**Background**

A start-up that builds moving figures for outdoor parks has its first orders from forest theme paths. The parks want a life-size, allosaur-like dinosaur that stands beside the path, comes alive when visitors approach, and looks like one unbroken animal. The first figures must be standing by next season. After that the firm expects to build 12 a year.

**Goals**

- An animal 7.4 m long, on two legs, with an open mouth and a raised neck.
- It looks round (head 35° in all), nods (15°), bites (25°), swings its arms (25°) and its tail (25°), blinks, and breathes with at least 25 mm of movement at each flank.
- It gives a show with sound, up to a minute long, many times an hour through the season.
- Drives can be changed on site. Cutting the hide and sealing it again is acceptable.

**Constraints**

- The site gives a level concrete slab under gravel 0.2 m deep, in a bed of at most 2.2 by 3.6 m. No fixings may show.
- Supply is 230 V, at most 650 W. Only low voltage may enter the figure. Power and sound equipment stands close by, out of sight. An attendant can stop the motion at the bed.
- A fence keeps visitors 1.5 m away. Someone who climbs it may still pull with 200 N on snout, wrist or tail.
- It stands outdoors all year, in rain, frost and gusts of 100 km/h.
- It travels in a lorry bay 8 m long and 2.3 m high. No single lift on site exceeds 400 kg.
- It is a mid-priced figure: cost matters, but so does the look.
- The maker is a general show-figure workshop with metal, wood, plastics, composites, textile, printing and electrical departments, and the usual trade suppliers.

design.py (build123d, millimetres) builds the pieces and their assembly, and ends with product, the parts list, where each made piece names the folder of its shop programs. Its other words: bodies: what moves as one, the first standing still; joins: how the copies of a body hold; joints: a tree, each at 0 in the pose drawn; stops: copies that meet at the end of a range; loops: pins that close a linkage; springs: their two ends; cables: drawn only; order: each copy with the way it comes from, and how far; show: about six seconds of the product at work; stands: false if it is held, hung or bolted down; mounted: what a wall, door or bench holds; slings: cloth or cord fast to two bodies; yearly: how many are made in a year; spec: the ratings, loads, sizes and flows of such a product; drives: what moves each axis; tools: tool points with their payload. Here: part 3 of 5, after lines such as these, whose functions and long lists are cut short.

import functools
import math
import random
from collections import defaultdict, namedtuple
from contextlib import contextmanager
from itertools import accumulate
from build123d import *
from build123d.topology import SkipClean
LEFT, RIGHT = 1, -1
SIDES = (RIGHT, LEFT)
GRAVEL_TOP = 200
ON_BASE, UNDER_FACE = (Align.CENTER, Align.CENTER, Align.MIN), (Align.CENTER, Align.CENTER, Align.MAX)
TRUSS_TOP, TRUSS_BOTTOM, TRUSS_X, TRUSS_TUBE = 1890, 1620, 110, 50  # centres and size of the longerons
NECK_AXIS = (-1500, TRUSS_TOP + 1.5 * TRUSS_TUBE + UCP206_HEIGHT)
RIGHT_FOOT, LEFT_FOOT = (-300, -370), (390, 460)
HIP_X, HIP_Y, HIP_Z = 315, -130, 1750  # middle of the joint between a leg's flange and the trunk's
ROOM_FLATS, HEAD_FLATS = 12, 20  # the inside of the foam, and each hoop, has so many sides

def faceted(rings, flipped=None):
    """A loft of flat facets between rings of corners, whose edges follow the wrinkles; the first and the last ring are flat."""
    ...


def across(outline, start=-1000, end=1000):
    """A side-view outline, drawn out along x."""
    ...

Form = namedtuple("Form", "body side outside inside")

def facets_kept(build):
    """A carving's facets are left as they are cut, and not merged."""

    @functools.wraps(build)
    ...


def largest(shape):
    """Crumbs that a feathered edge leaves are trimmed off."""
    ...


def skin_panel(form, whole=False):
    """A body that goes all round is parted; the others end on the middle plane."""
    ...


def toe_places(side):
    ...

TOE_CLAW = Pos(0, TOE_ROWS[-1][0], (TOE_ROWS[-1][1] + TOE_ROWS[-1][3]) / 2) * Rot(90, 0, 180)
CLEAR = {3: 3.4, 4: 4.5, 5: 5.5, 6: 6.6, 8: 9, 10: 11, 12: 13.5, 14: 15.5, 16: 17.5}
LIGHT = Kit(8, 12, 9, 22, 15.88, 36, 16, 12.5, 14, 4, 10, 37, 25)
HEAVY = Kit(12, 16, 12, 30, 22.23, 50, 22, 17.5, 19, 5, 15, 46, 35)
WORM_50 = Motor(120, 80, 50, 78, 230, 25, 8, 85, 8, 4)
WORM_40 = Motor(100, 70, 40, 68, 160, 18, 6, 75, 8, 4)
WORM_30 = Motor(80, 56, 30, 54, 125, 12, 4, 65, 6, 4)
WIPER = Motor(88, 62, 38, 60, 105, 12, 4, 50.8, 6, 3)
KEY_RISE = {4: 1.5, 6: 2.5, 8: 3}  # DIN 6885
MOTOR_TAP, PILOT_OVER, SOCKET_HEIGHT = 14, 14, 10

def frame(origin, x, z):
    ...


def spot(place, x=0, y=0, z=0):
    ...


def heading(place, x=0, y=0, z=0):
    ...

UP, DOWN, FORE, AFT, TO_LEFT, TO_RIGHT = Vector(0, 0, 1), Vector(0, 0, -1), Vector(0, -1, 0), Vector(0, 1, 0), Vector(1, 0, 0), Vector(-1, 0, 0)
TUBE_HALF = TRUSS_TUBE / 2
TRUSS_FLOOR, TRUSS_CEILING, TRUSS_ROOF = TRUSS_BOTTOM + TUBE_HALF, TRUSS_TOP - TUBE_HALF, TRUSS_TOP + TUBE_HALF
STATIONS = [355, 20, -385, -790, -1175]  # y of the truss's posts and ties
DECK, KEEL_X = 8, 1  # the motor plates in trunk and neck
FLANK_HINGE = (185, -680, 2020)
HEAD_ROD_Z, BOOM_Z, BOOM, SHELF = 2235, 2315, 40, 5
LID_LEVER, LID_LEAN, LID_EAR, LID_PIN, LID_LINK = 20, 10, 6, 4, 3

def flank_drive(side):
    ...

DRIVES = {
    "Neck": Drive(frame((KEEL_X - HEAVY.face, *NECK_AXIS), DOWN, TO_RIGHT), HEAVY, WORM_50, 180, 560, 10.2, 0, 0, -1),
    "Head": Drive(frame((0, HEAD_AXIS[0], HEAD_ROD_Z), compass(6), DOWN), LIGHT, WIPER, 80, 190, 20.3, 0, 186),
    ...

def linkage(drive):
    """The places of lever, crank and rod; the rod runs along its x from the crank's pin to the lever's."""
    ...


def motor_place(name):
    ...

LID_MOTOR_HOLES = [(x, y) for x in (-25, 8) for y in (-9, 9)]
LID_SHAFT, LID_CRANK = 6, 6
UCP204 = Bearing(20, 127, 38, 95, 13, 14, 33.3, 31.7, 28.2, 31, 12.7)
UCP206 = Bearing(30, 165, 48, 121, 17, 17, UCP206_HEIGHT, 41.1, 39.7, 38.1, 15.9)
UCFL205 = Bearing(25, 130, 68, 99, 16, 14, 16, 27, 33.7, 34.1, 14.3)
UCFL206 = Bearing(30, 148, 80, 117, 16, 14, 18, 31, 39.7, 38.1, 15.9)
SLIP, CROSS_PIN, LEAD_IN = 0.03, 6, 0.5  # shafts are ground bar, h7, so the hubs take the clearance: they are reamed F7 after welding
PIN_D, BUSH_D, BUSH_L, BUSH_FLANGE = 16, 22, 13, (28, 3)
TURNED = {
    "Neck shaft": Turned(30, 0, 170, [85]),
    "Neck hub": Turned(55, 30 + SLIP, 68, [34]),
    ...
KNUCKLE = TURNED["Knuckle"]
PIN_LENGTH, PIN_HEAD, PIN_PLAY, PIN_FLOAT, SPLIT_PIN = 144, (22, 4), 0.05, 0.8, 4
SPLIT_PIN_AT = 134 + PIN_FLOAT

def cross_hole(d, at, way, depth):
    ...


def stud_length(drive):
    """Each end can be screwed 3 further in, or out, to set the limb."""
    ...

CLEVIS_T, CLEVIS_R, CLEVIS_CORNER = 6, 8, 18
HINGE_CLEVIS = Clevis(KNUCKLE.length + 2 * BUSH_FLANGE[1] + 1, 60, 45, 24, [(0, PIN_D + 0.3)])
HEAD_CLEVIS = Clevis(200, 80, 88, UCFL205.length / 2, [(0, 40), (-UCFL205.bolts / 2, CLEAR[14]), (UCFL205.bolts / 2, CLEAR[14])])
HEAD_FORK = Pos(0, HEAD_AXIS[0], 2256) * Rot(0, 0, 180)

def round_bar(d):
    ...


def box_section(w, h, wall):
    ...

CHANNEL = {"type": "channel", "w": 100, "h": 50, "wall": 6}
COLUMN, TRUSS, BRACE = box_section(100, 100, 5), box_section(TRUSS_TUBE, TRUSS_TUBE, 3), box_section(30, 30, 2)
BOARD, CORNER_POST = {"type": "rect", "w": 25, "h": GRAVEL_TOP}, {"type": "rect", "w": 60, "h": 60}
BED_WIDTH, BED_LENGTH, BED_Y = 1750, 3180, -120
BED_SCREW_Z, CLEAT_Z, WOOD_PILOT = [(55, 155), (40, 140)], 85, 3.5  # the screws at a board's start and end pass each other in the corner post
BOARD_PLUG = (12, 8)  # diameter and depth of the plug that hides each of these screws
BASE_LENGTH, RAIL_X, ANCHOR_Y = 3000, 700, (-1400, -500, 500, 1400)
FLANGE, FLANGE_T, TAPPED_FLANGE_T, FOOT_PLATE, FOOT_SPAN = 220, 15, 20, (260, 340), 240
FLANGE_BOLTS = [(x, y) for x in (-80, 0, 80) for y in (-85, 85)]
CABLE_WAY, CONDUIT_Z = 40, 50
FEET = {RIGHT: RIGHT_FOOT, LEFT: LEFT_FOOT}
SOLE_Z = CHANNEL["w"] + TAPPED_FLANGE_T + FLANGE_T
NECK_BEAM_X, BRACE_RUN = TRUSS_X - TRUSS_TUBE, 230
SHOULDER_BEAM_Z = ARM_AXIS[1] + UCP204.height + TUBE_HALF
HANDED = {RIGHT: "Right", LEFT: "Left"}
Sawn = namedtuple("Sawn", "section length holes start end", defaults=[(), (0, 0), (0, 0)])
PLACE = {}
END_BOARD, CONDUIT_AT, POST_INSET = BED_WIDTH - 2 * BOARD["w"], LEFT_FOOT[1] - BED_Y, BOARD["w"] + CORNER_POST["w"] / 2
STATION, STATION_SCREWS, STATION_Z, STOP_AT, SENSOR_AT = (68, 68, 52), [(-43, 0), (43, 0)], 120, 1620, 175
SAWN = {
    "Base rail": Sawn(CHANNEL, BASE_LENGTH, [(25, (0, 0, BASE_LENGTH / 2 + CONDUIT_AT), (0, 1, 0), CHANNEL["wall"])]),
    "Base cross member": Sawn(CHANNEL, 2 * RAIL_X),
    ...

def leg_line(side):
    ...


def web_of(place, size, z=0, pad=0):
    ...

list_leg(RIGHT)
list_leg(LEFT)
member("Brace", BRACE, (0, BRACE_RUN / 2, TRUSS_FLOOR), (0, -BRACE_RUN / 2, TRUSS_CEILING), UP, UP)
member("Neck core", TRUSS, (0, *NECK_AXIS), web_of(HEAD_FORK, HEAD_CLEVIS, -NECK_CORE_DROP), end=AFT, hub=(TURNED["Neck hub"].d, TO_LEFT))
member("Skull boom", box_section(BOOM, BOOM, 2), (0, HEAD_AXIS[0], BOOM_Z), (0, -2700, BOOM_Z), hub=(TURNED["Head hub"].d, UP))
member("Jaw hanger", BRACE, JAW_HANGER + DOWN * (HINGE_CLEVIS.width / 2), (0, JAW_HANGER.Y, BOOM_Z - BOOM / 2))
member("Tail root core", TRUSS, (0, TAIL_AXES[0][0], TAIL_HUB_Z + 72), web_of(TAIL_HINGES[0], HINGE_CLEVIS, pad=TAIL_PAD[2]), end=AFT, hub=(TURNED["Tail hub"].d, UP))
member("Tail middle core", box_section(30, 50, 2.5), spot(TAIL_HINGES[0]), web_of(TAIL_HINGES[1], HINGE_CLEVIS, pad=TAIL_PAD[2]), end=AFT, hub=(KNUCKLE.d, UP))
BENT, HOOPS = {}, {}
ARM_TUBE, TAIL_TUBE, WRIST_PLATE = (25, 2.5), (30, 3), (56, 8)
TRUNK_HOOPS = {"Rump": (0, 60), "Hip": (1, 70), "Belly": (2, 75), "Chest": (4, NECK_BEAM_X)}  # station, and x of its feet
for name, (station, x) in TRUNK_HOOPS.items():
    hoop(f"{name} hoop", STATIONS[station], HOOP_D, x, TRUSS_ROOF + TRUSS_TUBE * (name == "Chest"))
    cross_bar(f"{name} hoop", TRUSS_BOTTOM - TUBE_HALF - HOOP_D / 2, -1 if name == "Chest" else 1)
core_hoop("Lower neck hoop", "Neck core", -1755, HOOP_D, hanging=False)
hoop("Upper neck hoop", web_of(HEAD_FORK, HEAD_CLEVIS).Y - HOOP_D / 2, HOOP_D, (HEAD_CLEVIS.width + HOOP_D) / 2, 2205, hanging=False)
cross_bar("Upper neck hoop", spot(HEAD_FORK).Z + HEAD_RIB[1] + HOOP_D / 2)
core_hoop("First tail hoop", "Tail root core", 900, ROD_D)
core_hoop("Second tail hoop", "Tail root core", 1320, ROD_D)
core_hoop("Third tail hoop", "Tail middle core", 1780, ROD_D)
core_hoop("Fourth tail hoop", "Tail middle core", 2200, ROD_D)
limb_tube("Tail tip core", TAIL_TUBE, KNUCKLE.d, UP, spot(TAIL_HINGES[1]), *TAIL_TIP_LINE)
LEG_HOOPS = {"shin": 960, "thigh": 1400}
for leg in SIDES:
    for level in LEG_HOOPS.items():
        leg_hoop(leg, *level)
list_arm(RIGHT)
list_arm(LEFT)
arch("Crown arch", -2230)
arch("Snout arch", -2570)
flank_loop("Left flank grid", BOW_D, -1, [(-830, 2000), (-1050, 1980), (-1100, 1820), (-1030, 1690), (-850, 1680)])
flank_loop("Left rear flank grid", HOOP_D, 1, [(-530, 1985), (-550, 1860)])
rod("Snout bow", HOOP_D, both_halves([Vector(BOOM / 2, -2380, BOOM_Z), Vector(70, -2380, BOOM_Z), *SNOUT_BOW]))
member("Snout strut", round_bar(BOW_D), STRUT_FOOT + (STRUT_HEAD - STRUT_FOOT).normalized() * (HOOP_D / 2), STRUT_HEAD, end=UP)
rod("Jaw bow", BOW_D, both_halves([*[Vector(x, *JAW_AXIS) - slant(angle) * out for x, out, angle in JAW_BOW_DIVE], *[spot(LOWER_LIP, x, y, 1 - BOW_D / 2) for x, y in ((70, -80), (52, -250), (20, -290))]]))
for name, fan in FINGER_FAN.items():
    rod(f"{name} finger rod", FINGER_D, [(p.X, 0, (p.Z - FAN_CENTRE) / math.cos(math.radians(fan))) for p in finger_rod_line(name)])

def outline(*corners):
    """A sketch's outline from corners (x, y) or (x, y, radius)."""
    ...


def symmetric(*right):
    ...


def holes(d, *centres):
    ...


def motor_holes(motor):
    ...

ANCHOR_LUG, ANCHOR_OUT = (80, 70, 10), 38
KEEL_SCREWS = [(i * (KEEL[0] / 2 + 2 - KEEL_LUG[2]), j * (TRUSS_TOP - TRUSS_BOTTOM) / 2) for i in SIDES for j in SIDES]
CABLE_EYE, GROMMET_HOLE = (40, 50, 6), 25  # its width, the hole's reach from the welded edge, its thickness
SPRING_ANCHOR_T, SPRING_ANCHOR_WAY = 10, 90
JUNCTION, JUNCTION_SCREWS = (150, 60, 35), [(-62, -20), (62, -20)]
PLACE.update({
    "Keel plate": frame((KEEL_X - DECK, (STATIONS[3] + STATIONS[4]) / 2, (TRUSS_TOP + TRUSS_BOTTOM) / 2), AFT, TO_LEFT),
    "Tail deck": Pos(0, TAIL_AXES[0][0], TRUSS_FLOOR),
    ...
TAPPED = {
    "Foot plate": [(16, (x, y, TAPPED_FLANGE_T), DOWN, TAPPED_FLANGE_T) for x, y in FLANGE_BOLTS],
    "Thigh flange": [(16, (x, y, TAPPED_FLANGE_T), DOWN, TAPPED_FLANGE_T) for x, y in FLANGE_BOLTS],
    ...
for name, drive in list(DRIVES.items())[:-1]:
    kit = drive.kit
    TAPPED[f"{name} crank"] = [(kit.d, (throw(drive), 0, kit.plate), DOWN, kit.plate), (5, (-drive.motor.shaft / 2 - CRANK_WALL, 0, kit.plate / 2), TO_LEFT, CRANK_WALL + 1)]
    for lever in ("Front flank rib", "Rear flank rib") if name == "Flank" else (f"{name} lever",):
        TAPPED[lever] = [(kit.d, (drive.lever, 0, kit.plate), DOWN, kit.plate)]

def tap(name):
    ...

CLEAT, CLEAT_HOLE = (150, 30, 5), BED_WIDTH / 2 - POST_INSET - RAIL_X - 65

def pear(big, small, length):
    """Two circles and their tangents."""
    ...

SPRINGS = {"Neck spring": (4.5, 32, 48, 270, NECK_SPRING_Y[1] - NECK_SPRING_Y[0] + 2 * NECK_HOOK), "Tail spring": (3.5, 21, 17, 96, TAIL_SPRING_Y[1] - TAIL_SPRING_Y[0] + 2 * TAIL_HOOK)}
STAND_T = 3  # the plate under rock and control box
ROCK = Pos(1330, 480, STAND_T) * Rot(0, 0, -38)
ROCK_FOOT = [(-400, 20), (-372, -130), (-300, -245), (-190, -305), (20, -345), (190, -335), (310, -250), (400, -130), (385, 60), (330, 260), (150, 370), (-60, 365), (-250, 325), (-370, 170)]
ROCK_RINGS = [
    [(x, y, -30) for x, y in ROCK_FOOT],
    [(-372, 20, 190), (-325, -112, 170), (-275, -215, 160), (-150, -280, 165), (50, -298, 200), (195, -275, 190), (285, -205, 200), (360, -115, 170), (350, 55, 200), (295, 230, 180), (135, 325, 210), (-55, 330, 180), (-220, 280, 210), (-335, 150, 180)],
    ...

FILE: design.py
# The slabs, ledges and buttresses that stand out of it, each by its corners; they run back into the middle.
ROCK_CRAGS = [
    [(-190, -120, 482), (-51, -182, 472), (81, -182, 472), (140, 60, 533), (3, 80, 552), (-184, 20, 516), (-120, 150, 495), (80, 170, 485), (-130, -100, 400), (60, -150, 390)],
    [(-190, -120, 480), (-51, -180, 470), (-135, -190, 408), (-175, -160, 412), (-130, -110, 370)],
    [(122, -178, 423), (340, -155, 378), (326, -60, 395), (228, 20, 445), (130, 40, 515), (75, -150, 470), (130, -120, 370), (310, -140, 335), (200, 0, 380)],
    [(-150, -312, 192), (89, -338, 286), (245, -300, 286), (232, -190, 337), (90, -205, 365), (-120, -250, 200), (80, -270, 215), (200, -250, 220)],
    [(98, -262, 322), (235, -238, 335), (200, -150, 365), (100, -180, 360), (160, -220, 285)],
    [(150, -338, 20), (162, -345, 134), (248, -300, 290), (345, -190, 358), (374, -80, 302), (400, -130, 20), (312, -252, 20), (290, -110, 340), (200, -220, 20)],
    [(-108, -250, 338), (25, -266, 345), (40, -160, 420), (-80, -150, 410), (-30, -215, 280)],
    [(-290, -20, 413), (-256, -128, 415), (-204, -60, 466), (-205, -140, 425), (-305, -150, 280), (-235, -215, 290), (-335, 0, 327), (-250, -130, 230)],
    [(-139, -180, 405), (-262, -256, 184), (-292, -246, 20), (-190, -280, 20), (-160, -220, 250), (-215, -160, 300)],
    [(-250, 322, 20), (-365, 172, 20), (-262, 272, 320), (-328, 150, 385), (-190, 150, 470), (-140, 250, 400), (-200, 150, 20)],
    [(340, 105, 150), (305, 220, 150), (336, 110, 395), (290, 216, 365), (150, 100, 465), (200, 100, 150)],
]
ROCK_OUTSIDE, ROCK_INSIDE = 1.02, 0.95  # a wall of about 25
ROCK_HOLES = [(85, distance, x, z, 20) for x in (-45, 0, 45) for distance, z in ((345, 70), (345, 110), (300, 300), (290, 340))]  # bearing, distance, offset, height, size: for sound and air, low and high, falling outward
ROCK_DOORS = {"harness": (218, 378, 20, 30, 78), "mains": (46, 385, 0, 12, 24)}  # bearing, distance, offset, half width, height: open below, so that the rock lifts off its cables
ROCK_SCREWS, ROCK_SCREW_Z = [(15, 345, 55), (191, 344, -15)], 50  # bearing, distance and offset of the lugs that hold it against the wind
ROCK_LUG, ROCK_SLEEVE = (40, 66), (30, 32)
SAWN["Rock sleeve"] = Sawn(round_bar(ROCK_SLEEVE[0]), ROCK_SLEEVE[1], [(CLEAR[8], (0, 0, 0), (0, 0, 1), ROCK_SLEEVE[1])])
TAPPED["Rock lug"] = [(8, (0, ROCK_SCREW_Z, DECK), DOWN, DECK)]


def rock_door(name):
    bearing, distance, offset, *_ = ROCK_DOORS[name]
    return Rot(0, 0, bearing) * Pos(distance, offset)


@facets_kept
def rock_form():
    outside, inside = (faceted([[Vector(corner) * size for corner in ring] for ring in ROCK_RINGS]) for size in (ROCK_OUTSIDE, ROCK_INSIDE))
    doors = [rock_door(name) * across(Wire.make_polygon([(-half - 6, -20), (half + 6, -20), (half, height), (-half, height)]), -70, 50) for name, (*_, half, height) in ROCK_DOORS.items()]
    crags = [ConvexPolyhedron([*corners, *[(0.96 * x, 0, 0.98 * z) for x, y, z in corners if y < 0]], mode=Mode.PRIVATE).solid() for corners in ROCK_CRAGS]
    return Form(outside.fuse(*crags), Solid.make_box(1200, 1200, 700, Plane((-600, -600, 0))), [], [inside, *doors])


def rock_seats():
    return [Rot(0, 0, bearing) * frame((distance, offset, ROCK_SCREW_Z), AFT, TO_LEFT) for bearing, distance, offset in ROCK_SCREWS]


def rock_holes():
    mouths = [Rot(0, 0, bearing) * Pos(distance, offset, z) * Rot(0, 100, 0) for bearing, distance, offset, z, _ in ROCK_HOLES]
    vents = [(hole[-1], spot(mouth, z=25), heading(mouth, z=-1), 80) for hole, mouth in zip(ROCK_HOLES, mouths)]
    return [*vents, *[(ROCK_SLEEVE[0], spot(seat, z=50), heading(seat, z=-1), 60) for seat in rock_seats()]]


@facets_kept
def make_rock():
    with BuildPart() as rock:
        add(skin_panel(rock_form(), True))
        add([Solid.make_cylinder(d / 2, depth, Plane(at, z_dir=way)) for d, at, way, depth in rock_holes()], mode=Mode.SUBTRACT)
    return rock.part


def make_rock_lug():
    with BuildPart() as lug:
        with BuildSketch():
            symmetric((ROCK_LUG[0] / 2, 0), (ROCK_LUG[0] / 2 - 4, ROCK_LUG[1], 14))
        extrude(amount=DECK)
        tap("Rock lug")
    return lug.part


def make_rock_cap():
    """It is pushed onto the head of a rock screw."""
    with BuildPart() as cap:
        Cylinder(ROCK_SLEEVE[0] / 2 - 0.5, 11, align=ON_BASE)
        fillet(cap.edges().sort_by(Axis.Z)[-1], 3)
        Cylinder(6.5, 8.2, align=ON_BASE, mode=Mode.SUBTRACT)
    return cap.part


def make_foot_cap():
    """It is glued over a screw in the feet of stop button and sensor."""
    with BuildPart() as cap:
        Cylinder(7, 3, align=ON_BASE)
        chamfer(cap.edges().sort_by(Axis.Z)[-1], 1)
    return cap.part


def make_board_plug():
    with BuildPart() as plug:
        Cylinder(BOARD_PLUG[0] / 2, BOARD_PLUG[1], align=UNDER_FACE)
    return plug.part


STAND_ANCHORS = [(150, -190), (-150, 190)]


def make_stand_plate():
    with BuildPart() as plate:
        with BuildSketch():
            outline(*[(ROCK_OUTSIDE * x, ROCK_OUTSIDE * y) for x, y in ROCK_FOOT])
            holes(CLEAR[16], *STAND_ANCHORS)
        extrude(amount=STAND_T)
    return plate.part


STONE = 55


@facets_kept
def make_gravel():
    """The loose fill over the base, as one layer"""
    chance, half = random.Random(1), (BED_WIDTH / 2 - BOARD["w"] - 1, BED_LENGTH / 2 - BOARD["w"] - 1)
    columns, rows = (round(2 * size / STONE) for size in half)
    rings, claws = [], [tuple(spot(place * TOE_CLAW, z=STONE))[:2] for side in SIDES for place in toe_places(side)]
    for j in range(rows + 1):
        y, ring = half[1] * (2 * j / rows - 1), []
        for i in range(columns + 1):
            stray = STONE / 4 * (0 < i < columns and 0 < j < rows)
            x = half[0] * (2 * i / columns - 1)
            raked = any(math.dist((x, y + BED_Y), foot) < 4 * STONE for foot in FEET.values())  # up to the hem of the skin, which hides the bolts
            sunk = (24, 42) if any(math.dist((x, y + BED_Y), claw) < 1.6 * STONE for claw in claws) else (10, 20) if raked else (1, 42)
            ring.append((x + chance.uniform(-stray, stray), y + chance.uniform(-stray, stray), GRAVEL_TOP - chance.uniform(*sunk)))
        rings.append([*ring, (half[0], y, CHANNEL["w"]), (-half[0], y, CHANNEL["w"])])
    block = lambda x, y, length, width, height: Solid.make_box(length, width, height, Plane((x - length / 2, y - width / 2, 0)))
    feet = [block(x, y - BED_Y, *size) for x, y in FEET.values() for size in ((FOOT_PLATE[0] + 4, FOOT_PLATE[1] + 4, SOLE_Z + 18), (130, 130, GRAVEL_TOP))]
    posts = [block(i * half[0], j * half[1], 2 * CORNER_POST["w"], 2 * CORNER_POST["w"], GRAVEL_TOP) for i in SIDES for j in SIDES]
    with BuildPart() as fill:
        fill.part = largest(faceted(rings).cut(*feet, *posts))
    return fill.part


# The control box and all in it
BOX, BOX_T, BOX_RELIEF, LID_SKIRT = (380, 280, 120), 1.5, 4, 22
SKID, SKID_X = box_section(30, 60, 4), 168
SKID_SCREWS = [(side * SKID_X, y) for side in SIDES for y in (-35, 115)]
CLINCH_HOLE, GLAND_HOLE, LID_PLAY = 5.4, 20.4, 0.3
VENT, FLOOR_VENTS, WALL_VENTS = (50, 4), range(-135, 50, 20), range(-140, 40, 15)  # air comes in under the board, and leaves beside the supply's fan
SAWN["Skid"] = Sawn(SKID, BOX[1])
TAPPED["Skid"] = [(4, (0, -SKID["h"] / 2, BOX[1] / 2 + y), AFT, SKID["wall"]) for _, y in SKID_SCREWS[:2]]
CONTROL = Pos(spot(ROCK).X, LEFT_FOOT[1], STAND_T + SKID["h"])
SUPPLY, SUPPLY_AT, SUPPLY_SCREWS = (225, 124, 41), (-30, 68), [(x, y) for x in (-75, 75) for y in (-25, 25)]
PCB, PCB_AT, PCB_SCREWS, STANDOFF = (210, 100, 1.6), (-45, -80), [(x, y) for x in (-100, 0, 100) for y in (-45, 45)], 10
TERMINAL_INSET, CHANNEL_X = 7, [-84, -61, -38, -15, 15, 38, 61]
TERMINALS = {name: (side * (PCB[0] / 2 - TERMINAL_INSET), y) for name, side, y in (("power", 1, 22), ("control", 1, -6), ("sound", 1, -28), ("stop", -1, -6), ("sensor", -1, -26))}
CONTACTOR, CONTACTOR_AT, BREAKER, BREAKER_AT, MODULE_SCREWS = (45, 58, 57), (105, -70), (36, 58, 70), (120, 85), [(0, -36), (0, 36)]
EARTH_AT, LID_EARTH_AT, MAIN_KNOB, MODULE_FOOT = (140, -10), (160, -60), 26, 9
GLANDS = [(RIGHT, 0), (RIGHT, -70), (RIGHT, -110), (LEFT, 30), (LEFT, -115)]  # end wall and y: harness, stop, sensor, mains, loudspeaker
GLAND_Z, LID_SCREW_Z, LID_SCREW_X = 65, BOX[2] - 12, 130
SPEAKER, SPEAKER_SCREWS = (200, 130, 150), [(-112, 0), (112, 0)]
LID = (BOX[0] + 2 * BOX_T + 1, BOX[1] + 2 * (BOX_T + LID_PLAY), LID_SKIRT)


def shifted(at, points):
    return [(at[0] + x, at[1] + y) for x, y in points]


def tray(length, width, height):
    """A folded tray with open, relieved corners."""
    with BuildPart() as pan:
        for plane, span, run in ((Plane.XZ, length, width), (Plane.YZ, width, length)):
            with BuildSketch(plane):
                with Locations((0, height)):
                    RectangleRounded(span, 2 * height, 2 * BOX_T)
                    RectangleRounded(span - 2 * BOX_T, 2 * (height - BOX_T), BOX_T, mode=Mode.SUBTRACT)
            extrude(amount=run / 2 - BOX_RELIEF, both=True)
        split(bisect_by=Plane.XY.offset(height), keep=Keep.BOTTOM)
    return pan.part


BOX_FLOOR_HOLES = [(CLEAR[4], p) for p in (*shifted(SUPPLY_AT, SUPPLY_SCREWS), *shifted(CONTACTOR_AT, MODULE_SCREWS), *shifted(BREAKER_AT, MODULE_SCREWS), EARTH_AT, *SKID_SCREWS)] + [(4.2, p) for p in shifted(PCB_AT, PCB_SCREWS)]


def make_control_box():
    with BuildPart() as box:
        add(tray(*BOX))
        for d, at in BOX_FLOOR_HOLES:
            cross_hole(d, at, UP, BOX_T)
        for side, y in GLANDS:
            cross_hole(GLAND_HOLE, (0, y, GLAND_Z), TO_LEFT * side, BOX[0])
        for side in SIDES:
            cross_hole(CLINCH_HOLE, (side * LID_SCREW_X, -BOX[1], LID_SCREW_Z), AFT, 2 * BOX[1])
        for plane, places in ((Plane.XY.offset(BOX_T), [(x, PCB_AT[1]) for x in FLOOR_VENTS]), (Plane.XZ.offset(BOX_T - BOX[1] / 2), [(x, GLAND_Z) for x in WALL_VENTS])):
            with BuildSketch(plane):
                with Locations(*places):
                    SlotOverall(*VENT, rotation=90)
            extrude(amount=-BOX_T, mode=Mode.SUBTRACT)
    return box.part


def make_control_box_lid():
    with BuildPart() as lid:
        add(tray(*LID))
        cross_hole(MAIN_KNOB + 3, (BREAKER_AT[0], -BREAKER_AT[1]), UP, BOX_T)
        for at in SPEAKER_SCREWS:
            cross_hole(CLINCH_HOLE, at, UP, BOX_T)
        cross_hole(CLEAR[4], (LID_EARTH_AT[0], -LID_EARTH_AT[1]), UP, BOX_T)
        for side in SIDES:
            cross_hole(CLEAR[4] + 2 * LID_PLAY, (side * LID_SCREW_X, -BOX[1], BOX[2] + 2 * BOX_T - LID_SCREW_Z), AFT, 2 * BOX[1])
    return lid.part


def make_sequencer_board():
    with BuildPart() as board:
        with BuildSketch():
            Rectangle(*PCB[:2])
            holes(3.2, *PCB_SCREWS)
        extrude(amount=PCB[2])
    return board.part


# ---------------------------------------------------------------- bought units
def motor_socket(motor):
    return Pos(motor.case / 2 + 24, motor.can / 2 - motor.offset + SOCKET_HEIGHT, -motor.depth / 2) * Rot(-90, 0, 0)


def gearmotor(motor):
    """The face lies on z = 0 and the can points along +x; the socket is for power and the parking contact."""
    with BuildPart() as case:
        with BuildSketch():
            RectangleRounded(motor.case, motor.case, 40 if motor == WIPER else 14)
        extrude(amount=-motor.depth + 12 * (motor == WIPER))
        chamfer(case.edges().filter_by(Plane.XY), 2)
        with BuildSketch(Plane.XZ.offset(motor.offset)):
            with Locations((0, -motor.depth / 2)):
                front, r = motor.case / 2, motor.can / 2
                Polygon((8 - front, 0), (front + motor.length, 0), (front + motor.length, 9), (front + motor.length - 6, 11), (front + motor.length - 6, r - 6), (front + motor.length - 10, r - 2), (front + 10, r - 2), (front + 10, r), (front - 8, r), (front - 14, 0.62 * r), (8 - front, 0.62 * r), align=None)
        revolve(axis=Axis((0, -motor.offset, -motor.depth / 2), TO_LEFT))
        Cylinder((motor.shaft + PILOT_OVER) / 2, 4, align=ON_BASE)
        chamfer(case.edges().sort_by(Axis.Z)[-1], LEAD_IN)
        with Locations(motor_socket(motor)):
            Cylinder(8, SOCKET_HEIGHT + 10, align=UNDER_FACE)
        Hole(motor.shaft / 2 + 0.03)
        with Locations(*motor_holes(motor)):
            Hole(motor.screw / 2, MOTOR_TAP)
    return case.part


def output_shaft(motor, kit, double=False):
    out = kit.face - kit.width / 2 - kit.spacer
    with BuildPart() as shaft:
        with Locations((0, 0, out)):
            Cylinder(motor.shaft / 2 - 0.01, 2 * out + motor.depth if double else out + motor.depth - 14, align=UNDER_FACE)
        chamfer(shaft.edges().filter_by(GeomType.CIRCLE), LEAD_IN)
        with Locations(Pos(0, 0, out - 1), *[Pos(0, 0, 1 - motor.depth - out) * Rot(0, 180, 0)] * double):
            Box(motor.key - 0.06, motor.shaft / 2 + KEY_RISE[motor.key], kit.plate + 2, align=(Align.CENTER, Align.MIN, Align.MAX))
    return shaft.part


def make_lid_gearmotor():
    with BuildPart() as case:
        with Locations((-8.5, 0, 0)):
            Box(46, 32, 25, align=UNDER_FACE)
        fillet(case.edges().filter_by(Axis.Z), 3)
        with Locations(Pos(-47, 0, -12.5) * Rot(0, 90, 0)):
            Cylinder(12.2, 31)
        Cylinder(5, 0.8, align=ON_BASE)
        Hole(LID_SHAFT / 2 + 0.03)
        with Locations(*LID_MOTOR_HOLES):
            Hole(1.5, 6)
    return case.part


def make_lid_motor_shaft():
    with BuildPart() as shaft:
        with Locations((0, 0, 14)):
            Cylinder(LID_SHAFT / 2 - 0.01, 39, align=UNDER_FACE)
        with Locations((-5.5, 0, 3)):
            Box(LID_SHAFT, LID_SHAFT, 12, align=ON_BASE, mode=Mode.SUBTRACT)
    return shaft.part


def pillow_block(size):
    """The shaft lies along z and the foot at -y."""
    with BuildPart() as housing:
        with BuildSketch(Plane.XZ.offset(size.height)):
            RectangleRounded(size.length, size.width, 0.3 * size.width)
            with GridLocations(size.bolts, 0, 2, 1):
                SlotOverall(size.hole + 4, size.hole, mode=Mode.SUBTRACT)
        extrude(amount=-size.foot)
        with BuildSketch():
            Circle(size.hub)
            Rectangle(2 * size.hub, size.height, align=(Align.CENTER, Align.MAX))
        extrude(amount=size.ring_length - size.ring_short - 8.5, both=True)
        with Locations(Rot(0, 0, 40) * Rot(-90, 0, 0)):
            Cylinder(3, size.hub + 7, align=ON_BASE)  # grease nipple
        Hole(size.ring / 2 + 0.05)
    return housing.part


def flange_bearing(size):
    with BuildPart() as housing:
        with BuildSketch(Plane.XY.offset(-size.height)) as oval:
            pear(size.width / 2, (size.length - size.bolts) / 2, size.bolts / 2)
            holes(size.hole, (size.bolts / 2, 0))
            mirror(oval.sketch_local, Plane.YZ)
        extrude(amount=size.foot)
        with Locations((0, 0, size.foot - size.height)):
            Cone(size.width / 2 - 2, 0.46 * size.width, size.hub - size.foot, align=ON_BASE)
        with Locations(Pos(0, 0, 5) * Rot(90, 0, 0)):
            Cylinder(3, size.width / 2 + 7, align=ON_BASE)  # grease nipple
        Hole(size.ring / 2 + 0.05)
    return housing.part


def bearing_ring(size):
    with BuildPart() as ring:
        with Locations((0, 0, -size.ring_short)):
            Cylinder(size.ring / 2, size.ring_length, align=ON_BASE)
        Hole(size.bore / 2 + 0.01)
        chamfer(ring.edges().filter_by(GeomType.CIRCLE), 0.6)
        cross_hole(6, (0, 0, size.ring_length - size.ring_short - 5), AFT, size.ring)
    return ring.part


def rod_end(kit):
    """The bolt runs along z and the shank along +x."""
    with BuildPart() as body:
        Cylinder(kit.eye / 2, kit.eye_width)
        with BuildSketch(Plane.YZ.offset(kit.reach)):
            Circle(kit.neck / 2)
        extrude(amount=(kit.ball + kit.eye) / 4 - kit.reach)
        with BuildSketch(Plane.YZ.offset(kit.reach)):
            RegularPolygon(kit.flats / 2, 6, major_radius=False)
        extrude(amount=-6)
        cross_hole(kit.d, (kit.reach, 0, 0), TO_RIGHT, kit.thread)
        Sphere(kit.ball / 2 + 0.04, mode=Mode.SUBTRACT)
    return body.part


def rod_end_ball(kit):
    with BuildPart() as inner_ring:
        Sphere(kit.ball / 2)
        Box(kit.eye, kit.eye, kit.width, mode=Mode.INTERSECT)
        Hole(kit.d / 2 + 0.01)
    return inner_ring.part


def plain_pin(d, length, align=ON_BASE):
    with BuildPart() as pin:
        Cylinder(d / 2, length, align=align)
        chamfer(pin.edges().filter_by(GeomType.CIRCLE), d / 12)
    return pin.part


def socket_screw(d, length):
    head, key = {3: (5.5, 2.5), 4: (7, 3), 5: (8.5, 4), 6: (10, 5), 8: (13, 6), 12: (18, 10)}[d]
    with BuildPart() as screw:
        Cylinder(head / 2, d, align=ON_BASE)
        Cylinder(d / 2, length, align=UNDER_FACE)
        with BuildSketch(Plane.XY.offset(d)):
            RegularPolygon(key / 2, 6, major_radius=False)
        extrude(amount=-0.55 * d, mode=Mode.SUBTRACT)
    return screw.part


FLANGE_HEADS = {10: (15, 22.3, 9.2), 14: (18, 30.5, 12.8), 16: (21, 35, 14.4)}  # DIN 6921: flats, flange, height
FLANGE_NUTS = {10: (15, 21.8, 10), 14: (21, 29.9, 14), 16: (24, 34.5, 16)}  # DIN 6923


def flanged_hexagon(d, length=0):
    """A flange bolt of that length, or a flange nut."""
    flats, flange, height = (FLANGE_HEADS if length else FLANGE_NUTS)[d]
    with BuildPart() as piece:
        with BuildSketch():
            RegularPolygon(flats / 2, 6, major_radius=False)
        extrude(amount=height)
        Cylinder(flange / 2, d / 5, align=ON_BASE)
        if length:
            Cylinder(d / 2, length, align=UNDER_FACE)
        else:
            Hole(d / 2)
    return piece.part


def nut(d, flats, height):
    with BuildPart() as piece:
        with BuildSketch():
            RegularPolygon(flats / 2, 6, major_radius=False)
            holes(d, (0, 0))
        extrude(amount=height)
    return piece.part


def make_clinch_nut():
    with BuildPart() as piece:
        Cylinder(3.95, 2, align=ON_BASE)
        Cylinder(CLINCH_HOLE / 2, 0.9, align=UNDER_FACE)
        Hole(2)
    return piece.part


def make_shoulder_screw():
    with BuildPart() as screw:
        Cylinder(3.5, 3, align=ON_BASE)
        Cylinder(LID_PIN / 2 - 0.01, LID_PIN, align=UNDER_FACE)
        Cylinder(1.5, LID_PIN + 5, align=UNDER_FACE)
        with BuildSketch(Plane.XY.offset(3)):
            RegularPolygon(1, 6, major_radius=False)
        extrude(amount=-2, mode=Mode.SUBTRACT)
    return screw.part


def wood_screw(length):
    with BuildPart() as screw:
        Cylinder(2.5, length, align=UNDER_FACE)
        Cone(2.5, 5, 2.5, align=UNDER_FACE)
    return screw.part


def make_standoff():
    with BuildPart() as post:
        Cylinder(2.1, STANDOFF, align=ON_BASE)
        Hole(1.5)
    return post.part


def make_insert():
    with BuildPart() as insert:
        Cylinder(2, 4, align=UNDER_FACE)
        Hole(1.5)
    return insert.part


def push_in_grommet(hole, wall):
    r = hole / 2
    with BuildPart() as sleeve:
        with BuildSketch(Plane.XZ):
            Polygon((r - 5.5, -4), (r - 1, -4), (r + 1, -0.2), (r + 0.1, -0.2), (r + 0.1, wall), (r + 2.5, wall), (r + 2.5, wall + 2), (r - 5.5, wall + 2), align=None)
        revolve()
    return sleeve.part


def make_grommet():
    return push_in_grommet(GROMMET_HOLE, CHANNEL["wall"])


def make_long_grommet():
    return push_in_grommet(GROMMET_HOLE, SPRING_ANCHOR_T)

def make_large_grommet():
    return push_in_grommet(CABLE_WAY, COLUMN["wall"])


TUBE_CAP = (25, 3)  # depth and wall


def make_tube_cap():
    depth, wall = TUBE_CAP
    with BuildPart() as cap:
        with Locations((0, 0, wall)):
            Cylinder(TAIL_TUBE[0] / 2 + wall, depth + wall, align=UNDER_FACE)
        fillet(cap.edges().sort_by(Axis.Z)[-1], 5)
        Cylinder(TAIL_TUBE[0] / 2 - 0.4, depth, align=UNDER_FACE, mode=Mode.SUBTRACT)
    return cap.part


def make_bush():
    with BuildPart() as bush:
        Cylinder((BUSH_D + 0.045) / 2, BUSH_L, align=UNDER_FACE)  # s7, in a seat reamed H7
        chamfer(bush.edges().sort_by(Axis.Z)[0], 0.4)
        Cylinder(BUSH_FLANGE[0] / 2, BUSH_FLANGE[1], align=ON_BASE)
        Hole(PIN_D / 2)
    return bush.part


def make_split_pin():
    """ISO 1234, as fitted through a hinge pin, with its legs bent apart."""
    wire, mouth = 0.9 * SPLIT_PIN, PIN_D / 2
    with BuildPart() as pin:
        Cylinder(wire / 2, PIN_D + 3, rotation=(0, 90, 0))
        with BuildSketch():
            with Locations((mouth + 3.1, 0)):
                Circle(3.55)
            holes(2.6, (mouth + 3.1, 0))
            Polygon((-mouth, -1.7), (-mouth, 1.7), (-mouth - 4, 9), (-mouth - 5.6, 8.1), (-mouth - 1.8, 0), (-mouth - 5.6, -8.1), (-mouth - 4, -9), align=None)
        extrude(amount=wire / 2 - 0.2, both=True)
    return pin.part


def make_washer():
    with BuildPart() as washer:
        Cylinder(15, 3, align=ON_BASE)
        Hole(8.5)
    return washer.part


JUNCTION_PORTS = [(20 * k, 14) for k in range(-3, 4)]


def make_junction_box():
    with BuildPart() as box:
        Box(*JUNCTION, align=ON_BASE)
        fillet(box.edges().filter_by(Axis.Z), 5)
        with BuildSketch(Plane.XY.offset(JUNCTION[2])):
            with Locations(*JUNCTION_PORTS):
                Circle(8)
            with Locations((0, -14)):
                Circle(13)
        extrude(amount=SOCKET_HEIGHT)
        with Locations(*JUNCTION_SCREWS):
            Hole(CLEAR[5] / 2)
    return box.part


def make_power_supply():
    with BuildPart() as supply:
        Box(*SUPPLY, align=ON_BASE)
        with Locations((SUPPLY[0] / 2, 0, 22)):
            Box(34, SUPPLY[1] - 4, SUPPLY[2], align=ON_BASE, mode=Mode.SUBTRACT)  # the terminals' step
        with Locations((-60, 0, SUPPLY[2])):
            Hole(30, 2)  # the fan
        with Locations(*SUPPLY_SCREWS):
            Cylinder(2, 5, align=ON_BASE, mode=Mode.SUBTRACT)
    return supply.part


def footed_case(size, screws, hole, foot=5):
    """A bought case on a foot with two screw holes."""
    with BuildPart() as case:
        Box(*size, align=ON_BASE)
        chamfer(case.edges().group_by(Axis.Z)[-1], 3)
        with BuildSketch():
            SlotCenterPoint((0, 0), screws[0], 16)
            holes(hole, *screws)
        extrude(amount=foot)
        if size == STATION:
            with Locations(*[(x, y, foot) for x, y in screws]):
                Cone(2.5, 5, 2.5, align=UNDER_FACE, mode=Mode.SUBTRACT)
    return case.part


def make_contactor():
    return footed_case(CONTACTOR, MODULE_SCREWS, 4, MODULE_FOOT)


def make_circuit_breaker():
    """Its knob stands out through the lid."""
    with BuildPart() as breaker:
        add(footed_case(BREAKER, MODULE_SCREWS, 4, MODULE_FOOT))
        Cylinder(4, BOX[2], align=ON_BASE)
        with Locations((0, 0, BOX[2] - 4)):
            Cylinder(MAIN_KNOB / 2, 12, align=ON_BASE)
            Box(6, MAIN_KNOB - 2, 28, align=ON_BASE)
    return breaker.part


def make_loudspeaker():
    with BuildPart() as speaker:
        add(footed_case(SPEAKER, SPEAKER_SCREWS, CLEAR[4]))
        with Locations(Pos(0, SPEAKER[1] / 2, SPEAKER[2] / 2) * Rot(90, 0, 0)):
            Cone(60, 20, 20, align=ON_BASE, mode=Mode.SUBTRACT)
    return speaker.part


def make_stop_station():
    return footed_case(STATION, STATION_SCREWS, 5)


def make_stop_button():
    with BuildPart() as button:
        with BuildSketch(Plane.XZ):
            with Locations((0, STATION[2])):
                Polygon((0, 0), (14, 0), (14, 20), (20, 22), (20, 34), (14, 39), (0, 39), align=None)
        revolve()
    return button.part


def make_motion_sensor():
    with BuildPart() as sensor:
        add(footed_case(STATION, STATION_SCREWS, 5))
        with Locations((0, 0, STATION[2])):
            Cone(22, 12, 14, align=ON_BASE)
    return sensor.part


def make_cable_gland():
    with BuildPart() as gland:
        add(nut(13, 25, 7))
        Cylinder(11.5, 27, align=ON_BASE)
        Cylinder(10, 9, align=UNDER_FACE)
        Hole(6.5)
    return gland.part


def make_gland_nut():
    return nut(20, 26, 6)


def make_neck_gearmotor():
    return gearmotor(WORM_50)


def make_neck_motor_shaft():
    return output_shaft(WORM_50, HEAVY)


def make_head_gearmotor():
    return gearmotor(WIPER)


def make_head_motor_shaft():
    return output_shaft(WIPER, LIGHT)


def make_head_stud():
    return plain_pin(LIGHT.d, stud_length(DRIVES["Head"]), UNDER_FACE)


def make_jaw_gearmotor():
    return gearmotor(WIPER)


def make_jaw_motor_shaft():
    return output_shaft(WIPER, LIGHT)


def make_jaw_stud():
    return plain_pin(LIGHT.d, stud_length(DRIVES["Jaw"]), UNDER_FACE)


def make_arm_gearmotor():
    return gearmotor(WIPER)


def make_arm_motor_shaft():
    return output_shaft(WIPER, LIGHT)


def make_arm_stud():
    return plain_pin(LIGHT.d, stud_length(DRIVES["Arm"]), UNDER_FACE)


def make_tail_gearmotor():
    return gearmotor(WORM_40)


def make_tail_motor_shaft():
    return output_shaft(WORM_40, HEAVY)


def make_tail_stud():
    return plain_pin(HEAVY.d, stud_length(DRIVES["Tail"]), UNDER_FACE)


def make_flank_gearmotor():
    return gearmotor(WORM_30)


def make_flank_motor_shaft():
    return output_shaft(WORM_30, LIGHT, double=True)


def make_flank_stud():
    return plain_pin(LIGHT.d, stud_length(DRIVES["Flank"]), UNDER_FACE)


def make_pillow_block_30():
    return pillow_block(UCP206)


def make_pillow_block_30_ring():
    return bearing_ring(UCP206)


def make_pillow_block_20():
    return pillow_block(UCP204)


def make_pillow_block_20_ring():
    return bearing_ring(UCP204)


def make_flange_bearing_25():
    return flange_bearing(UCFL205)


def make_flange_bearing_25_ring():
    return bearing_ring(UCFL205)


def make_flange_bearing_30():
    return flange_bearing(UCFL206)


def make_flange_bearing_30_ring():
    return bearing_ring(UCFL206)


def make_rod_end_m8():
    return rod_end(LIGHT)


def make_rod_end_ball_8():
    return rod_end_ball(LIGHT)


def make_rod_end_m12():
    return rod_end(HEAVY)


def make_rod_end_ball_12():
    return rod_end_ball(HEAVY)


def make_rock_screw():
    return socket_screw(8, 40)


def make_junction_screw():
    return socket_screw(5, 40)


def make_screw_m3x8():
    return socket_screw(3, 8)


def make_screw_m4x6():
    return socket_screw(4, 6)


def make_screw_m4x10():
    return socket_screw(4, 10)


def make_eye_pin():
    return plain_pin(4, 60)


def make_wood_screw_5x60():
    return wood_screw(60)


def make_wood_screw_5x25():
    return wood_screw(25)


def make_motor_screw_m3():
    return socket_screw(3, 8)


def make_motor_screw_m6():
    return socket_screw(6, 16)


def make_motor_screw_m8():
    return socket_screw(8, 20)


def make_keel_screw():
    return socket_screw(8, 16)


def make_rod_bolt_m8():
    return socket_screw(8, 25)


def make_rod_bolt_m12():
    return socket_screw(12, 35)


def make_set_screw_m3():
    return plain_pin(3, 5, UNDER_FACE)


def make_set_screw_m5():
    return plain_pin(5, 10, UNDER_FACE)


def make_set_screw_m6():
    return plain_pin(6, 6, UNDER_FACE)


def make_jam_nut_m8():
    return nut(8, 13, 4)


def make_jam_nut_m12():
    return nut(12, 18, 6)


def make_earth_nut():
    return nut(4, 7, 3.2)


def make_anchor_stud():
    return plain_pin(16, 35, UNDER_FACE)


def make_nut_m16():
    return flanged_hexagon(16)


def make_bolt_m16x35():
    return flanged_hexagon(16, 35)


def make_spring_pin_32():
    return plain_pin(CROSS_PIN, 32)


def make_bolt_m10x80():
    return flanged_hexagon(10, 80)


def make_nut_m10():
    return flanged_hexagon(10)


def make_spring_pin_55():
    return plain_pin(CROSS_PIN, 55)


def make_bolt_m14x90():
    return flanged_hexagon(14, 90)


def make_nut_m14():
    return flanged_hexagon(14)


def make_bolt_m14x40():
    return flanged_hexagon(14, 40)


def make_spring_pin_45():
    return plain_pin(CROSS_PIN, 45)


# ---------------------------------------------------------------- putting it together
AT, BODIES, JOINS, ORDER = defaultdict(list), defaultdict(list), [], []
JOINTS, LOOPS, STOPS, HOOKED, SLINGS, MOTORS = [], [], [], [], [], {}
benches = [("frame", ORDER)]
HERE = Location()


def xyz(vector):
    return [round(v, 4) for v in vector]


def listed(items):
    return items if isinstance(items, list) else [items]


def copy_of(piece, place, body=None):
    AT[piece].append(place)
    name = f"{piece}-{len(AT[piece])}"
    BODIES[body or benches[-1][0]].append(name)
    return name


def step(names, way):
    """One step of the order; way is the move, or the moves, by which the pieces come out again."""
    first, *more = listed(way)
    if more:
        how = {"path": [xyz(move) for move in way]}
    else:
        how = {"in_place": first} if isinstance(first, str) else {"from": xyz(first.normalized()), "travel": round(first.length)}
    benches[-1][1].append({"put": names, **how})
    return names


def put(piece, places, way=100, body=None, **joins):
    """Sets copies of a piece; a move that is only a length runs along their own z."""
    names = [copy_of(piece, place, body) for place in listed(places)]
    step(names, [heading(listed(places)[0], z=move) if isinstance(move, (int, float)) else move for move in listed(way)])
    JOINS.extend([name, other, kind] for name in names for kind, others in joins.items() for other in listed(others))
    return names if isinstance(places, list) else names[0]


def weld(piece, way, *others):
    return put(piece, PLACE[piece], way, weld=list(others))


@contextmanager
def group(name, way, body="frame"):
    """What is built on a bench of its own, and then set in as one."""
    benches.append((body, []))
    yield
    ORDER.append({"group": name, "steps": benches.pop()[1]})
    step([f"@{name}"], way)


def hinge(name, on, place, **more):
    JOINTS.append({"name": name, "type": "hinge", "on": on, "moves": name, "at": xyz(spot(place)), "axis": xyz(heading(place, z=1)), **more})


def pitch_axis(axis, x=0, side=LEFT):
    return frame((x, *axis), AFT, TO_LEFT * side)


OVER = Rot(180, 0, 0)


def bolt_through(bolt, nut_name, places, grip):
    put(bolt, places, grip + 28)
    put(nut_name, [place * Pos(0, 0, -grip) * OVER for place in places], 25)


def fit_bearing(name, size, place, body, way):
    step([copy_of(name, place), copy_of(f"{name} ring", place, body)], way)
    put("Set screw M6", place * Pos(0, size.bore / 2 + 6, size.ring_length - size.ring_short - 5) * Rot(-90, 0, 0), 20, body)


def fit_flange_bearing(size, seat, body):
    """On the outer face of a plate; an open spanner holds each bolt's head inside, and the nut is turned."""
    fit_bearing(f"Flange bearing {size.bore}", size, seat * Pos(0, 0, size.height), body, heading(seat, z=60))
    put("Nut M14", [seat * Pos(side * size.bolts / 2, 0, size.foot) for side in SIDES], 30)


def flange_bolts(size, seat, plate):
    put("Bolt M14x40", [seat * Pos(side * size.bolts / 2, 0, -plate) * OVER for side in SIDES], 45)


def cross_pin(hub, place, body):
    size = TURNED[hub]
    put(f"Spring pin {size.d}", place * Pos(-size.d / 2, 0, size.pins[0]) * Rot(0, 90, 0), size.d + 5, body, press=f"{hub}-{AT[hub].index(place) + 1}")


def bushes(place, knuckle):
    for end in (place, place * OVER):
        put("Bush", end * Pos(0, 0, KNUCKLE.length / 2), 30, press=knuckle)


def pin_hinge(place, body):
    head = place * Pos(0, 0, HINGE_CLEVIS.inside / 2 + CLEVIS_T)
    put("Hinge pin", head, PIN_LENGTH + 5, body)
    put("Washer", place * OVER * Pos(0, 0, HINGE_CLEVIS.inside / 2 + CLEVIS_T + PIN_FLOAT), 20, body)
    put("Split pin", head * Pos(0, 0, -SPLIT_PIN_AT), heading(head, x=30), body)


def hook_spring(name, start, across_hook, first, second):
    place = frame(start, across_hook, AFT)
    HOOKED.append({"copy": put(name, place, UP * 60, first), "from": [first, xyz(spot(place))], "to": [second, xyz(spot(place, z=SPRINGS[name][4]))]})


def under_rod(drive, place):
    """Where the plate of a crank or lever lies."""
    return place * Pos(0, 0, -drive.kit.width / 2 - drive.kit.spacer - drive.kit.plate)


def lever_place(drive):
    return under_rod(drive, linkage(drive)[0])


def fit_motor(name, on, way_out, lift=36):
    drive, face, body = DRIVES[name], motor_place(name), f"{name.lower()} crank"
    motor, plate = drive.motor, SHELF if name == "Jaw" else DECK
    unit = [copy_of(f"{name} gearmotor", face, on), copy_of(f"{name} motor shaft", linkage(drive)[1] * Pos(0, 0, -drive.kit.face), body)]
    MOTORS[name] = step(unit, [heading(face, z=-lift), way_out])
    put(f"Motor screw M{motor.screw}", [face * Pos(*hole, plate) for hole in motor_holes(motor)], [45, way_out] if name == "Head" else 25, on)
    hinge(body, on, linkage(drive)[1])


def fit_crank(name, drive):
    place, body = under_rod(drive, linkage(drive)[1]), f"{name.lower()} crank"
    put(f"{name} crank", place, 20, body)
    put("Set screw M5", place * Pos(TAPPED[f"{name} crank"][1][1]) * Rot(0, -90, 0), 12, body)


def fit_rod(name, drive, limb, *way_out):
    """A stud between two rod ends, bolted to crank and lever."""
    kit, place, crank_body, body = drive.kit, linkage(drive)[2], f"{name.lower()} crank", f"{limb} rod"
    ends = [(place, crank_body), (place * Pos(drive.rod, 0) * Rot(0, 0, 180), limb)]
    for end, carrier in ends:
        put(f"Spacer {kit.d}", end * Pos(0, 0, -kit.width / 2 - kit.spacer), 20, carrier)
    with group(body, [heading(place, z=4), *way_out], body):
        far_end = place * Pos((drive.rod + stud_length(drive)) / 2, 0) * Rot(0, 90, 0)
        put(*(("Neck push rod", far_end * OVER) if name == "Neck" else (f"{name} stud", far_end)))
        for end, carrier in ends:
            put(f"Jam nut M{kit.d}", end * Pos(kit.reach, 0) * Rot(0, 90, 0), -40)
            step([copy_of(f"Rod end M{kit.d}", end), copy_of(f"Rod end ball {kit.d}", end, carrier)], heading(end, x=-40))
    for end, carrier in ends:
        put(f"Rod bolt M{kit.d}", end * Pos(0, 0, kit.width / 2), [kit.screw + 2, *[UP * 100, heading(end, z=-30), UP * 400] * (carrier == "flank crank")], carrier)
    hinge(body, crank_body, place)  # both ends are balls, which work in one plane
    LOOPS.append({"between": [body, limb], "at": xyz(spot(place, drive.rod)), "axis": xyz(heading(place, z=1))})


def cage_rods(name, first, second, flats, down=0.5):
    """Straight rods on the inside of two hoops, so far down each of those flats."""
    for k in flats:
        part = down if 2 * k < ROOM_FLATS - 2 else 1 - down
        edges = [(HOOPS[ring][k], HOOPS[ring][k + 1] - HOOPS[ring][k], (BENT[ring].d + SAWN[name].section["d"]) / 2 - 0.07) for ring in (first, second)]
        a, b = (start + run * part for start, run, _ in edges)
        for _ in range(3):
            a, b = (start + run * part + (b - a).cross(run).normalized() * gap for start, run, gap in edges)
        place = Location(Plane((a + b) / 2, z_dir=b - a)) * Pos(0, 0, -SAWN[name].length / 2)
        put(name, place, -SAWN[name].length, weld=[f"{first}-1", f"{second}-1"])


def brace_hoop(ring, *onto):
    weld(ring.replace("hoop", "cross bar"), 600, f"{ring}-1", *onto)


def eye_at(foot, out, along):
    """The middle of a cable eye that is welded on at foot; the cable runs along its z."""
    return frame(Vector(foot) + out * CABLE_EYE[1], out.cross(along), along)


NECK_WAY = heading(PLACE["Neck core"], z=1)
NAPE = NECK_WAY.rotate(Axis.X, -90)
EYES = {
    "foot": eye_at((LEFT_FOOT[0] + 70, LEFT_FOOT[1], CHANNEL["w"]), DOWN, TO_RIGHT),
    "tail": eye_at((0, STATIONS[1] - 15, TRUSS_BOTTOM - TUBE_HALF), DOWN, AFT),
    "keel": eye_at((40, STATIONS[3], TRUSS_BOTTOM - TUBE_HALF), DOWN, FORE),
    "belly": eye_at((TRUSS_X - TUBE_HALF, STATIONS[2] + 10, 1755), TO_RIGHT, FORE),
    "side": eye_at((TRUSS_X + TUBE_HALF, STATIONS[2], 1755), TO_LEFT, FORE),
    "shoulder": eye_at((TRUSS_X + TUBE_HALF, STATIONS[3], 1755), TO_LEFT, FORE),
    "back": eye_at((0, STATIONS[2] - 10, TRUSS_ROOF), UP, FORE),
    "neck": eye_at(spot(PLACE["Neck core"], z=140) + NAPE * TUBE_HALF, NAPE, NECK_WAY),
    "fork": eye_at(web_of(HEAD_FORK, HEAD_CLEVIS, -10, -CLEVIS_T / 2) + TO_RIGHT * (HEAD_CLEVIS.width / 2), TO_RIGHT, FORE),
    "skull": eye_at((0, -2080, BOOM_Z - BOOM / 2), DOWN, FORE),
}


def cable_eye(name, onto):
    place, (_, reach, thickness) = EYES[name], CABLE_EYE
    return put("Cable eye", place * Pos(0, -reach, -thickness / 2), heading(place, y=30), weld=onto), place


def fit_grommets(*eyes):
    """They go in after welding and painting, and are slit to take a lead with its plugs on."""
    for lug, place in eyes:
        put("Grommet", place * Pos(0, 0, -CABLE_EYE[2] / 2), 14, snap=lug)


def anchor(places, plate):
    """Studs bonded 125 deep in the slab; only what stands above it is drawn"""
    put("Anchor stud", [place * Pos(0, 0, 35) for place in places], 250)
    put("Nut M16", [place * Pos(0, 0, plate) for place in places], 220)


def build_base():
    rails = [put("Base rail", frame((side * RAIL_X, BED_Y - BASE_LENGTH / 2, CHANNEL["w"] / 2), UP * side, AFT), UP * 200) for side in SIDES]
    cross = lambda y, side: put("Base cross member", frame((-RAIL_X, y, CHANNEL["w"] / 2), DOWN * side, TO_LEFT), UP * 200, weld=rails)
    for side, rail in zip(SIDES, rails):
        cross(BED_Y - side * BASE_LENGTH / 2, side)
        put("Foot plate", Pos(*FEET[side], CHANNEL["w"]), weld=[cross(FEET[side][1] + k * FOOT_SPAN / 2, k) for k in SIDES])
        for end in SIDES:
            put("Bed cleat", frame((side * (BED_WIDTH / 2 - POST_INSET - CLEAT_HOLE), BED_Y + end * (BASE_LENGTH / 2 + CLEAT[2]), CLEAT_Z), TO_LEFT * side, FORE * end), -50, weld=rail)
        lugs = [frame((side * (RAIL_X + CHANNEL["h"]), BED_Y + y, 0), FORE * side, UP) for y in ANCHOR_Y]
        put("Anchor lug", lugs, TO_LEFT * (100 * side), weld=rail)
    fit_grommets(cable_eye("foot", "Foot plate-2"))
    anchor([lug * Pos(0, ANCHOR_OUT) for lug in AT["Anchor lug"]], ANCHOR_LUG[2])
    put("Grommet", pitch_axis((LEFT_FOOT[1], CONDUIT_Z), RAIL_X), snap=rails[1])


def build_leg(side):
    sole = Pos(*FEET[side], SOLE_Z)
    with group(f"{HANDED[side].lower()} leg", UP * 200):
        last = put("Flange", sole * Pos(0, 0, -FLANGE_T))
        for bone in ("foot", "shin", "thigh"):
            last = weld(f"{HANDED[side]} {bone} column", UP * 150, last)
            if bone in LEG_HOOPS:
                weld(f"{HANDED[side]} {bone} hoop", heading(PLACE[f"{HANDED[side]} {bone} column"], z=600), last)
        put("Thigh flange", Pos(leg_line(side)[-1]), weld=last)
    for way in SIDES:
        put("Bolt M16x35", [sole * Pos(x, y) for x, y in FLANGE_BOLTS if y * way > 0], [45, AFT * (200 * way)])


def flank_hinge(side):
    return frame((side * FLANK_HINGE[0], *FLANK_HINGE[1:]), TO_LEFT * side, FORE * side)


def bearing_beam(name, place, way, onto):
    """Sleeves take the bolts' clamp load; their welds are dressed flush."""
    beam = put(name, place, way, weld=onto)
    put("Crush sleeve", [place * Pos(at) * Rot(90, 0, 0) for _, at, *_ in SAWN[name].holes[:2]], 300, weld=beam)


def weld_truss():
    chords, ties, posts = {}, {}, {}
    for side in SIDES:
        chords[side, TRUSS_BOTTOM] = put("Longeron", frame((side * TRUSS_X, STATIONS[-1] - TUBE_HALF, TRUSS_BOTTOM), TO_LEFT, AFT), UP * 100)
        posts[side] = put("Post", [Pos(side * TRUSS_X, y, TRUSS_FLOOR) for y in STATIONS], weld=chords[side, TRUSS_BOTTOM])
        bays = [(a + b) / 2 - 15 * (a > HIP_Y > b) for a, b in zip(STATIONS, STATIONS[1:])]
        braces = put("Brace", [Pos(side * TRUSS_X, y) * PLACE["Brace"] for y in bays], UP * 300, weld=chords[side, TRUSS_BOTTOM])
        chords[side, TRUSS_TOP] = put("Longeron", Pos(0, 0, TRUSS_TOP - TRUSS_BOTTOM) * AT["Longeron"][-1], UP * 100, weld=posts[side] + braces)
    for z, way in ((TRUSS_BOTTOM, DOWN), (TRUSS_TOP, UP)):
        ties[z] = put("Tie", [pitch_axis((y, z), TUBE_HALF - TRUSS_X) for y in STATIONS], way * 100, weld=[chords[side, z] for side in SIDES])
    weld("Hip hoop", AFT * 700, ties[TRUSS_TOP][1])
    weld("Rump hoop", AFT * 400, ties[TRUSS_TOP][0])
    cage_rods("Rump cage rod", "Hip hoop", "Rump hoop", (0, 1, 2, 3, 4, 6, 7, 8, 9, 10), 0.64)
    weld("Belly hoop", FORE * 1000, ties[TRUSS_TOP][2])
    cage_rods("Cage rod", "Belly hoop", "Hip hoop", (0, 1, 3, 4, 6, 7, 9, 10), 0.35)
    beam = put("Hip beam", pitch_axis((HIP_Y, TRUSS_CEILING - COLUMN["h"] / 2), -SAWN["Hip beam"].length / 2), 800, weld=[chords[side, TRUSS_TOP] for side in SIDES])
    for side in SIDES:
        put("Flange", Pos(side * HIP_X, HIP_Y, HIP_Z), -200, weld=beam)
        bearing_beam("Neck beam", frame((side * NECK_BEAM_X, STATIONS[3] + TUBE_HALF - SAWN["Neck beam"].length, TRUSS_ROOF + TUBE_HALF), TO_LEFT, AFT), UP * 100, ties[TRUSS_TOP][3:])
        bearing_beam("Shoulder beam", frame((side * TRUSS_X, STATIONS[4] - TUBE_HALF - SAWN["Shoulder beam"].length, SHOULDER_BEAM_Z), TO_LEFT, AFT), -400, posts[side][4])
        put("Flank lug", [flank_hinge(side) * Pos(0, 0, (k * (HINGE_CLEVIS.inside + CLEVIS_T) - CLEVIS_T) / 2) for k in SIDES], UP * 100, weld=chords[side, TRUSS_TOP])
    for z, way in ((TRUSS_BOTTOM, DOWN), (TRUSS_TOP, UP)):
        for k, side in ((3, -1), (4, 1)):
            put("Keel lug", frame((KEEL_X - DECK, STATIONS[k] + side * TUBE_HALF, z), UP * side, TO_RIGHT), way * 120, weld=ties[z][k])
    weld("Tail deck", AFT * 700, *ties[TRUSS_BOTTOM][:2])
    weld("Tail top plate", AFT * 400, ties[TRUSS_TOP][0])
    for plate in ("Flank motor plate", "Junction plate"):
        weld(plate, TO_LEFT * 600, *[chords[side, TRUSS_BOTTOM] for side in SIDES])
    put("Neck catch", pitch_axis((NECK_AXIS[0] + 72, TRUSS_ROOF + TUBE_HALF), -SAWN["Neck catch"].length / 2), UP * 100, weld=["Neck beam-1", "Neck beam-2"])
    weld("Spring anchor", UP * 100, "Neck beam-1", "Neck beam-2")
    weld("Chest hoop", FORE * 450, "Neck beam-1", "Neck beam-2")
    cage_rods("Long cage rod", "Chest hoop", "Belly hoop", (0, 4, 6, 10), 0.6)
    for name, (station, _) in TRUNK_HOOPS.items():
        brace_hoop(f"{name} hoop", *[chords[side, TRUSS_BOTTOM] for side in SIDES])
    return [cable_eye(*eye) for eye in (("tail", ties[TRUSS_BOTTOM][1]), ("keel", ties[TRUSS_BOTTOM][3]), ("belly", posts[LEFT][2]), ("side", posts[LEFT][2]), ("shoulder", posts[LEFT][3]), ("back", ties[TRUSS_TOP][2]))]


ANCHOR_EYE = PLACE["Spring anchor"] * Pos(0, SPRING_ANCHOR_WAY)


def build_trunk():
    """The keel with its two motors, and the tail's motor, drop out through the belly's seam, which is slit and sealed again."""
    fit_grommets(*weld_truss())
    put("Long grommet", ANCHOR_EYE, 30, snap="Spring anchor-1")
    put("Large grommet", Pos(HIP_X, HIP_Y, HIP_Z + FLANGE_T), [20, TO_LEFT * 100], snap="Hip beam-1")
    put("Large grommet", frame((0, HIP_Y - COLUMN["w"] / 2 + COLUMN["wall"], TRUSS_CEILING - COLUMN["h"] / 2), TO_LEFT, FORE), 20, snap="Hip beam-1")
    with group("keel", DOWN * 330):
        put("Keel plate", PLACE["Keel plate"])
        for name in ("Neck", "Arm"):
            fit_motor(name, "frame", TO_LEFT * 100)
            fit_crank(name, DRIVES[name])
    put("Keel screw", [PLACE["Keel plate"] * Pos(*hole, -DECK) * OVER for hole in KEEL_SCREWS], 25)
    fit_motor("Tail", "frame", DOWN * 100)
    fit_crank("Tail", DRIVES["Tail"])
    fit_motor("Flank", "frame", UP * 400)
    for side in SIDES:
        fit_crank("Flank", flank_drive(side))
    lid = PLACE["Junction plate"] * Pos(0, 0, SHELF)
    put("Junction box", lid, 300)
    put("Junction screw", [lid * Pos(*hole, JUNCTION[2]) for hole in JUNCTION_SCREWS], 300)


def build_flank(side):
    body, place = f"{HANDED[side].lower()} flank", flank_hinge(side)
    with group(body, TO_LEFT * (300 * side), body):
        knuckle, ribs = put("Knuckle", place * Pos(0, 0, -KNUCKLE.length / 2)), []
        for name, driven in (("Front flank rib", LEFT), ("Rear flank rib", RIGHT)):
            rib = lever_place(flank_drive(driven))
            turned_over = Pos(0, 2 * spot(rib, z=LIGHT.plate / 2).Y) * Rot(0, 0, 180) * rib
            ribs.append(put(name, rib if side == driven else turned_over, FORE * (50 * driven), weld=knuckle))
        weld(f"{HANDED[side]} flank grid", FORE * 50, ribs[0])
        weld(f"{HANDED[side]} rear flank grid", AFT * 50, ribs[1])
        bushes(place, knuckle)
    pin_hinge(place, "frame")
    hinge(body, "frame", place, range=[0, 5] if side == LEFT else [-0.2, 5.2])
    fit_rod("Flank", flank_drive(side), body, TO_LEFT * (400 * side))
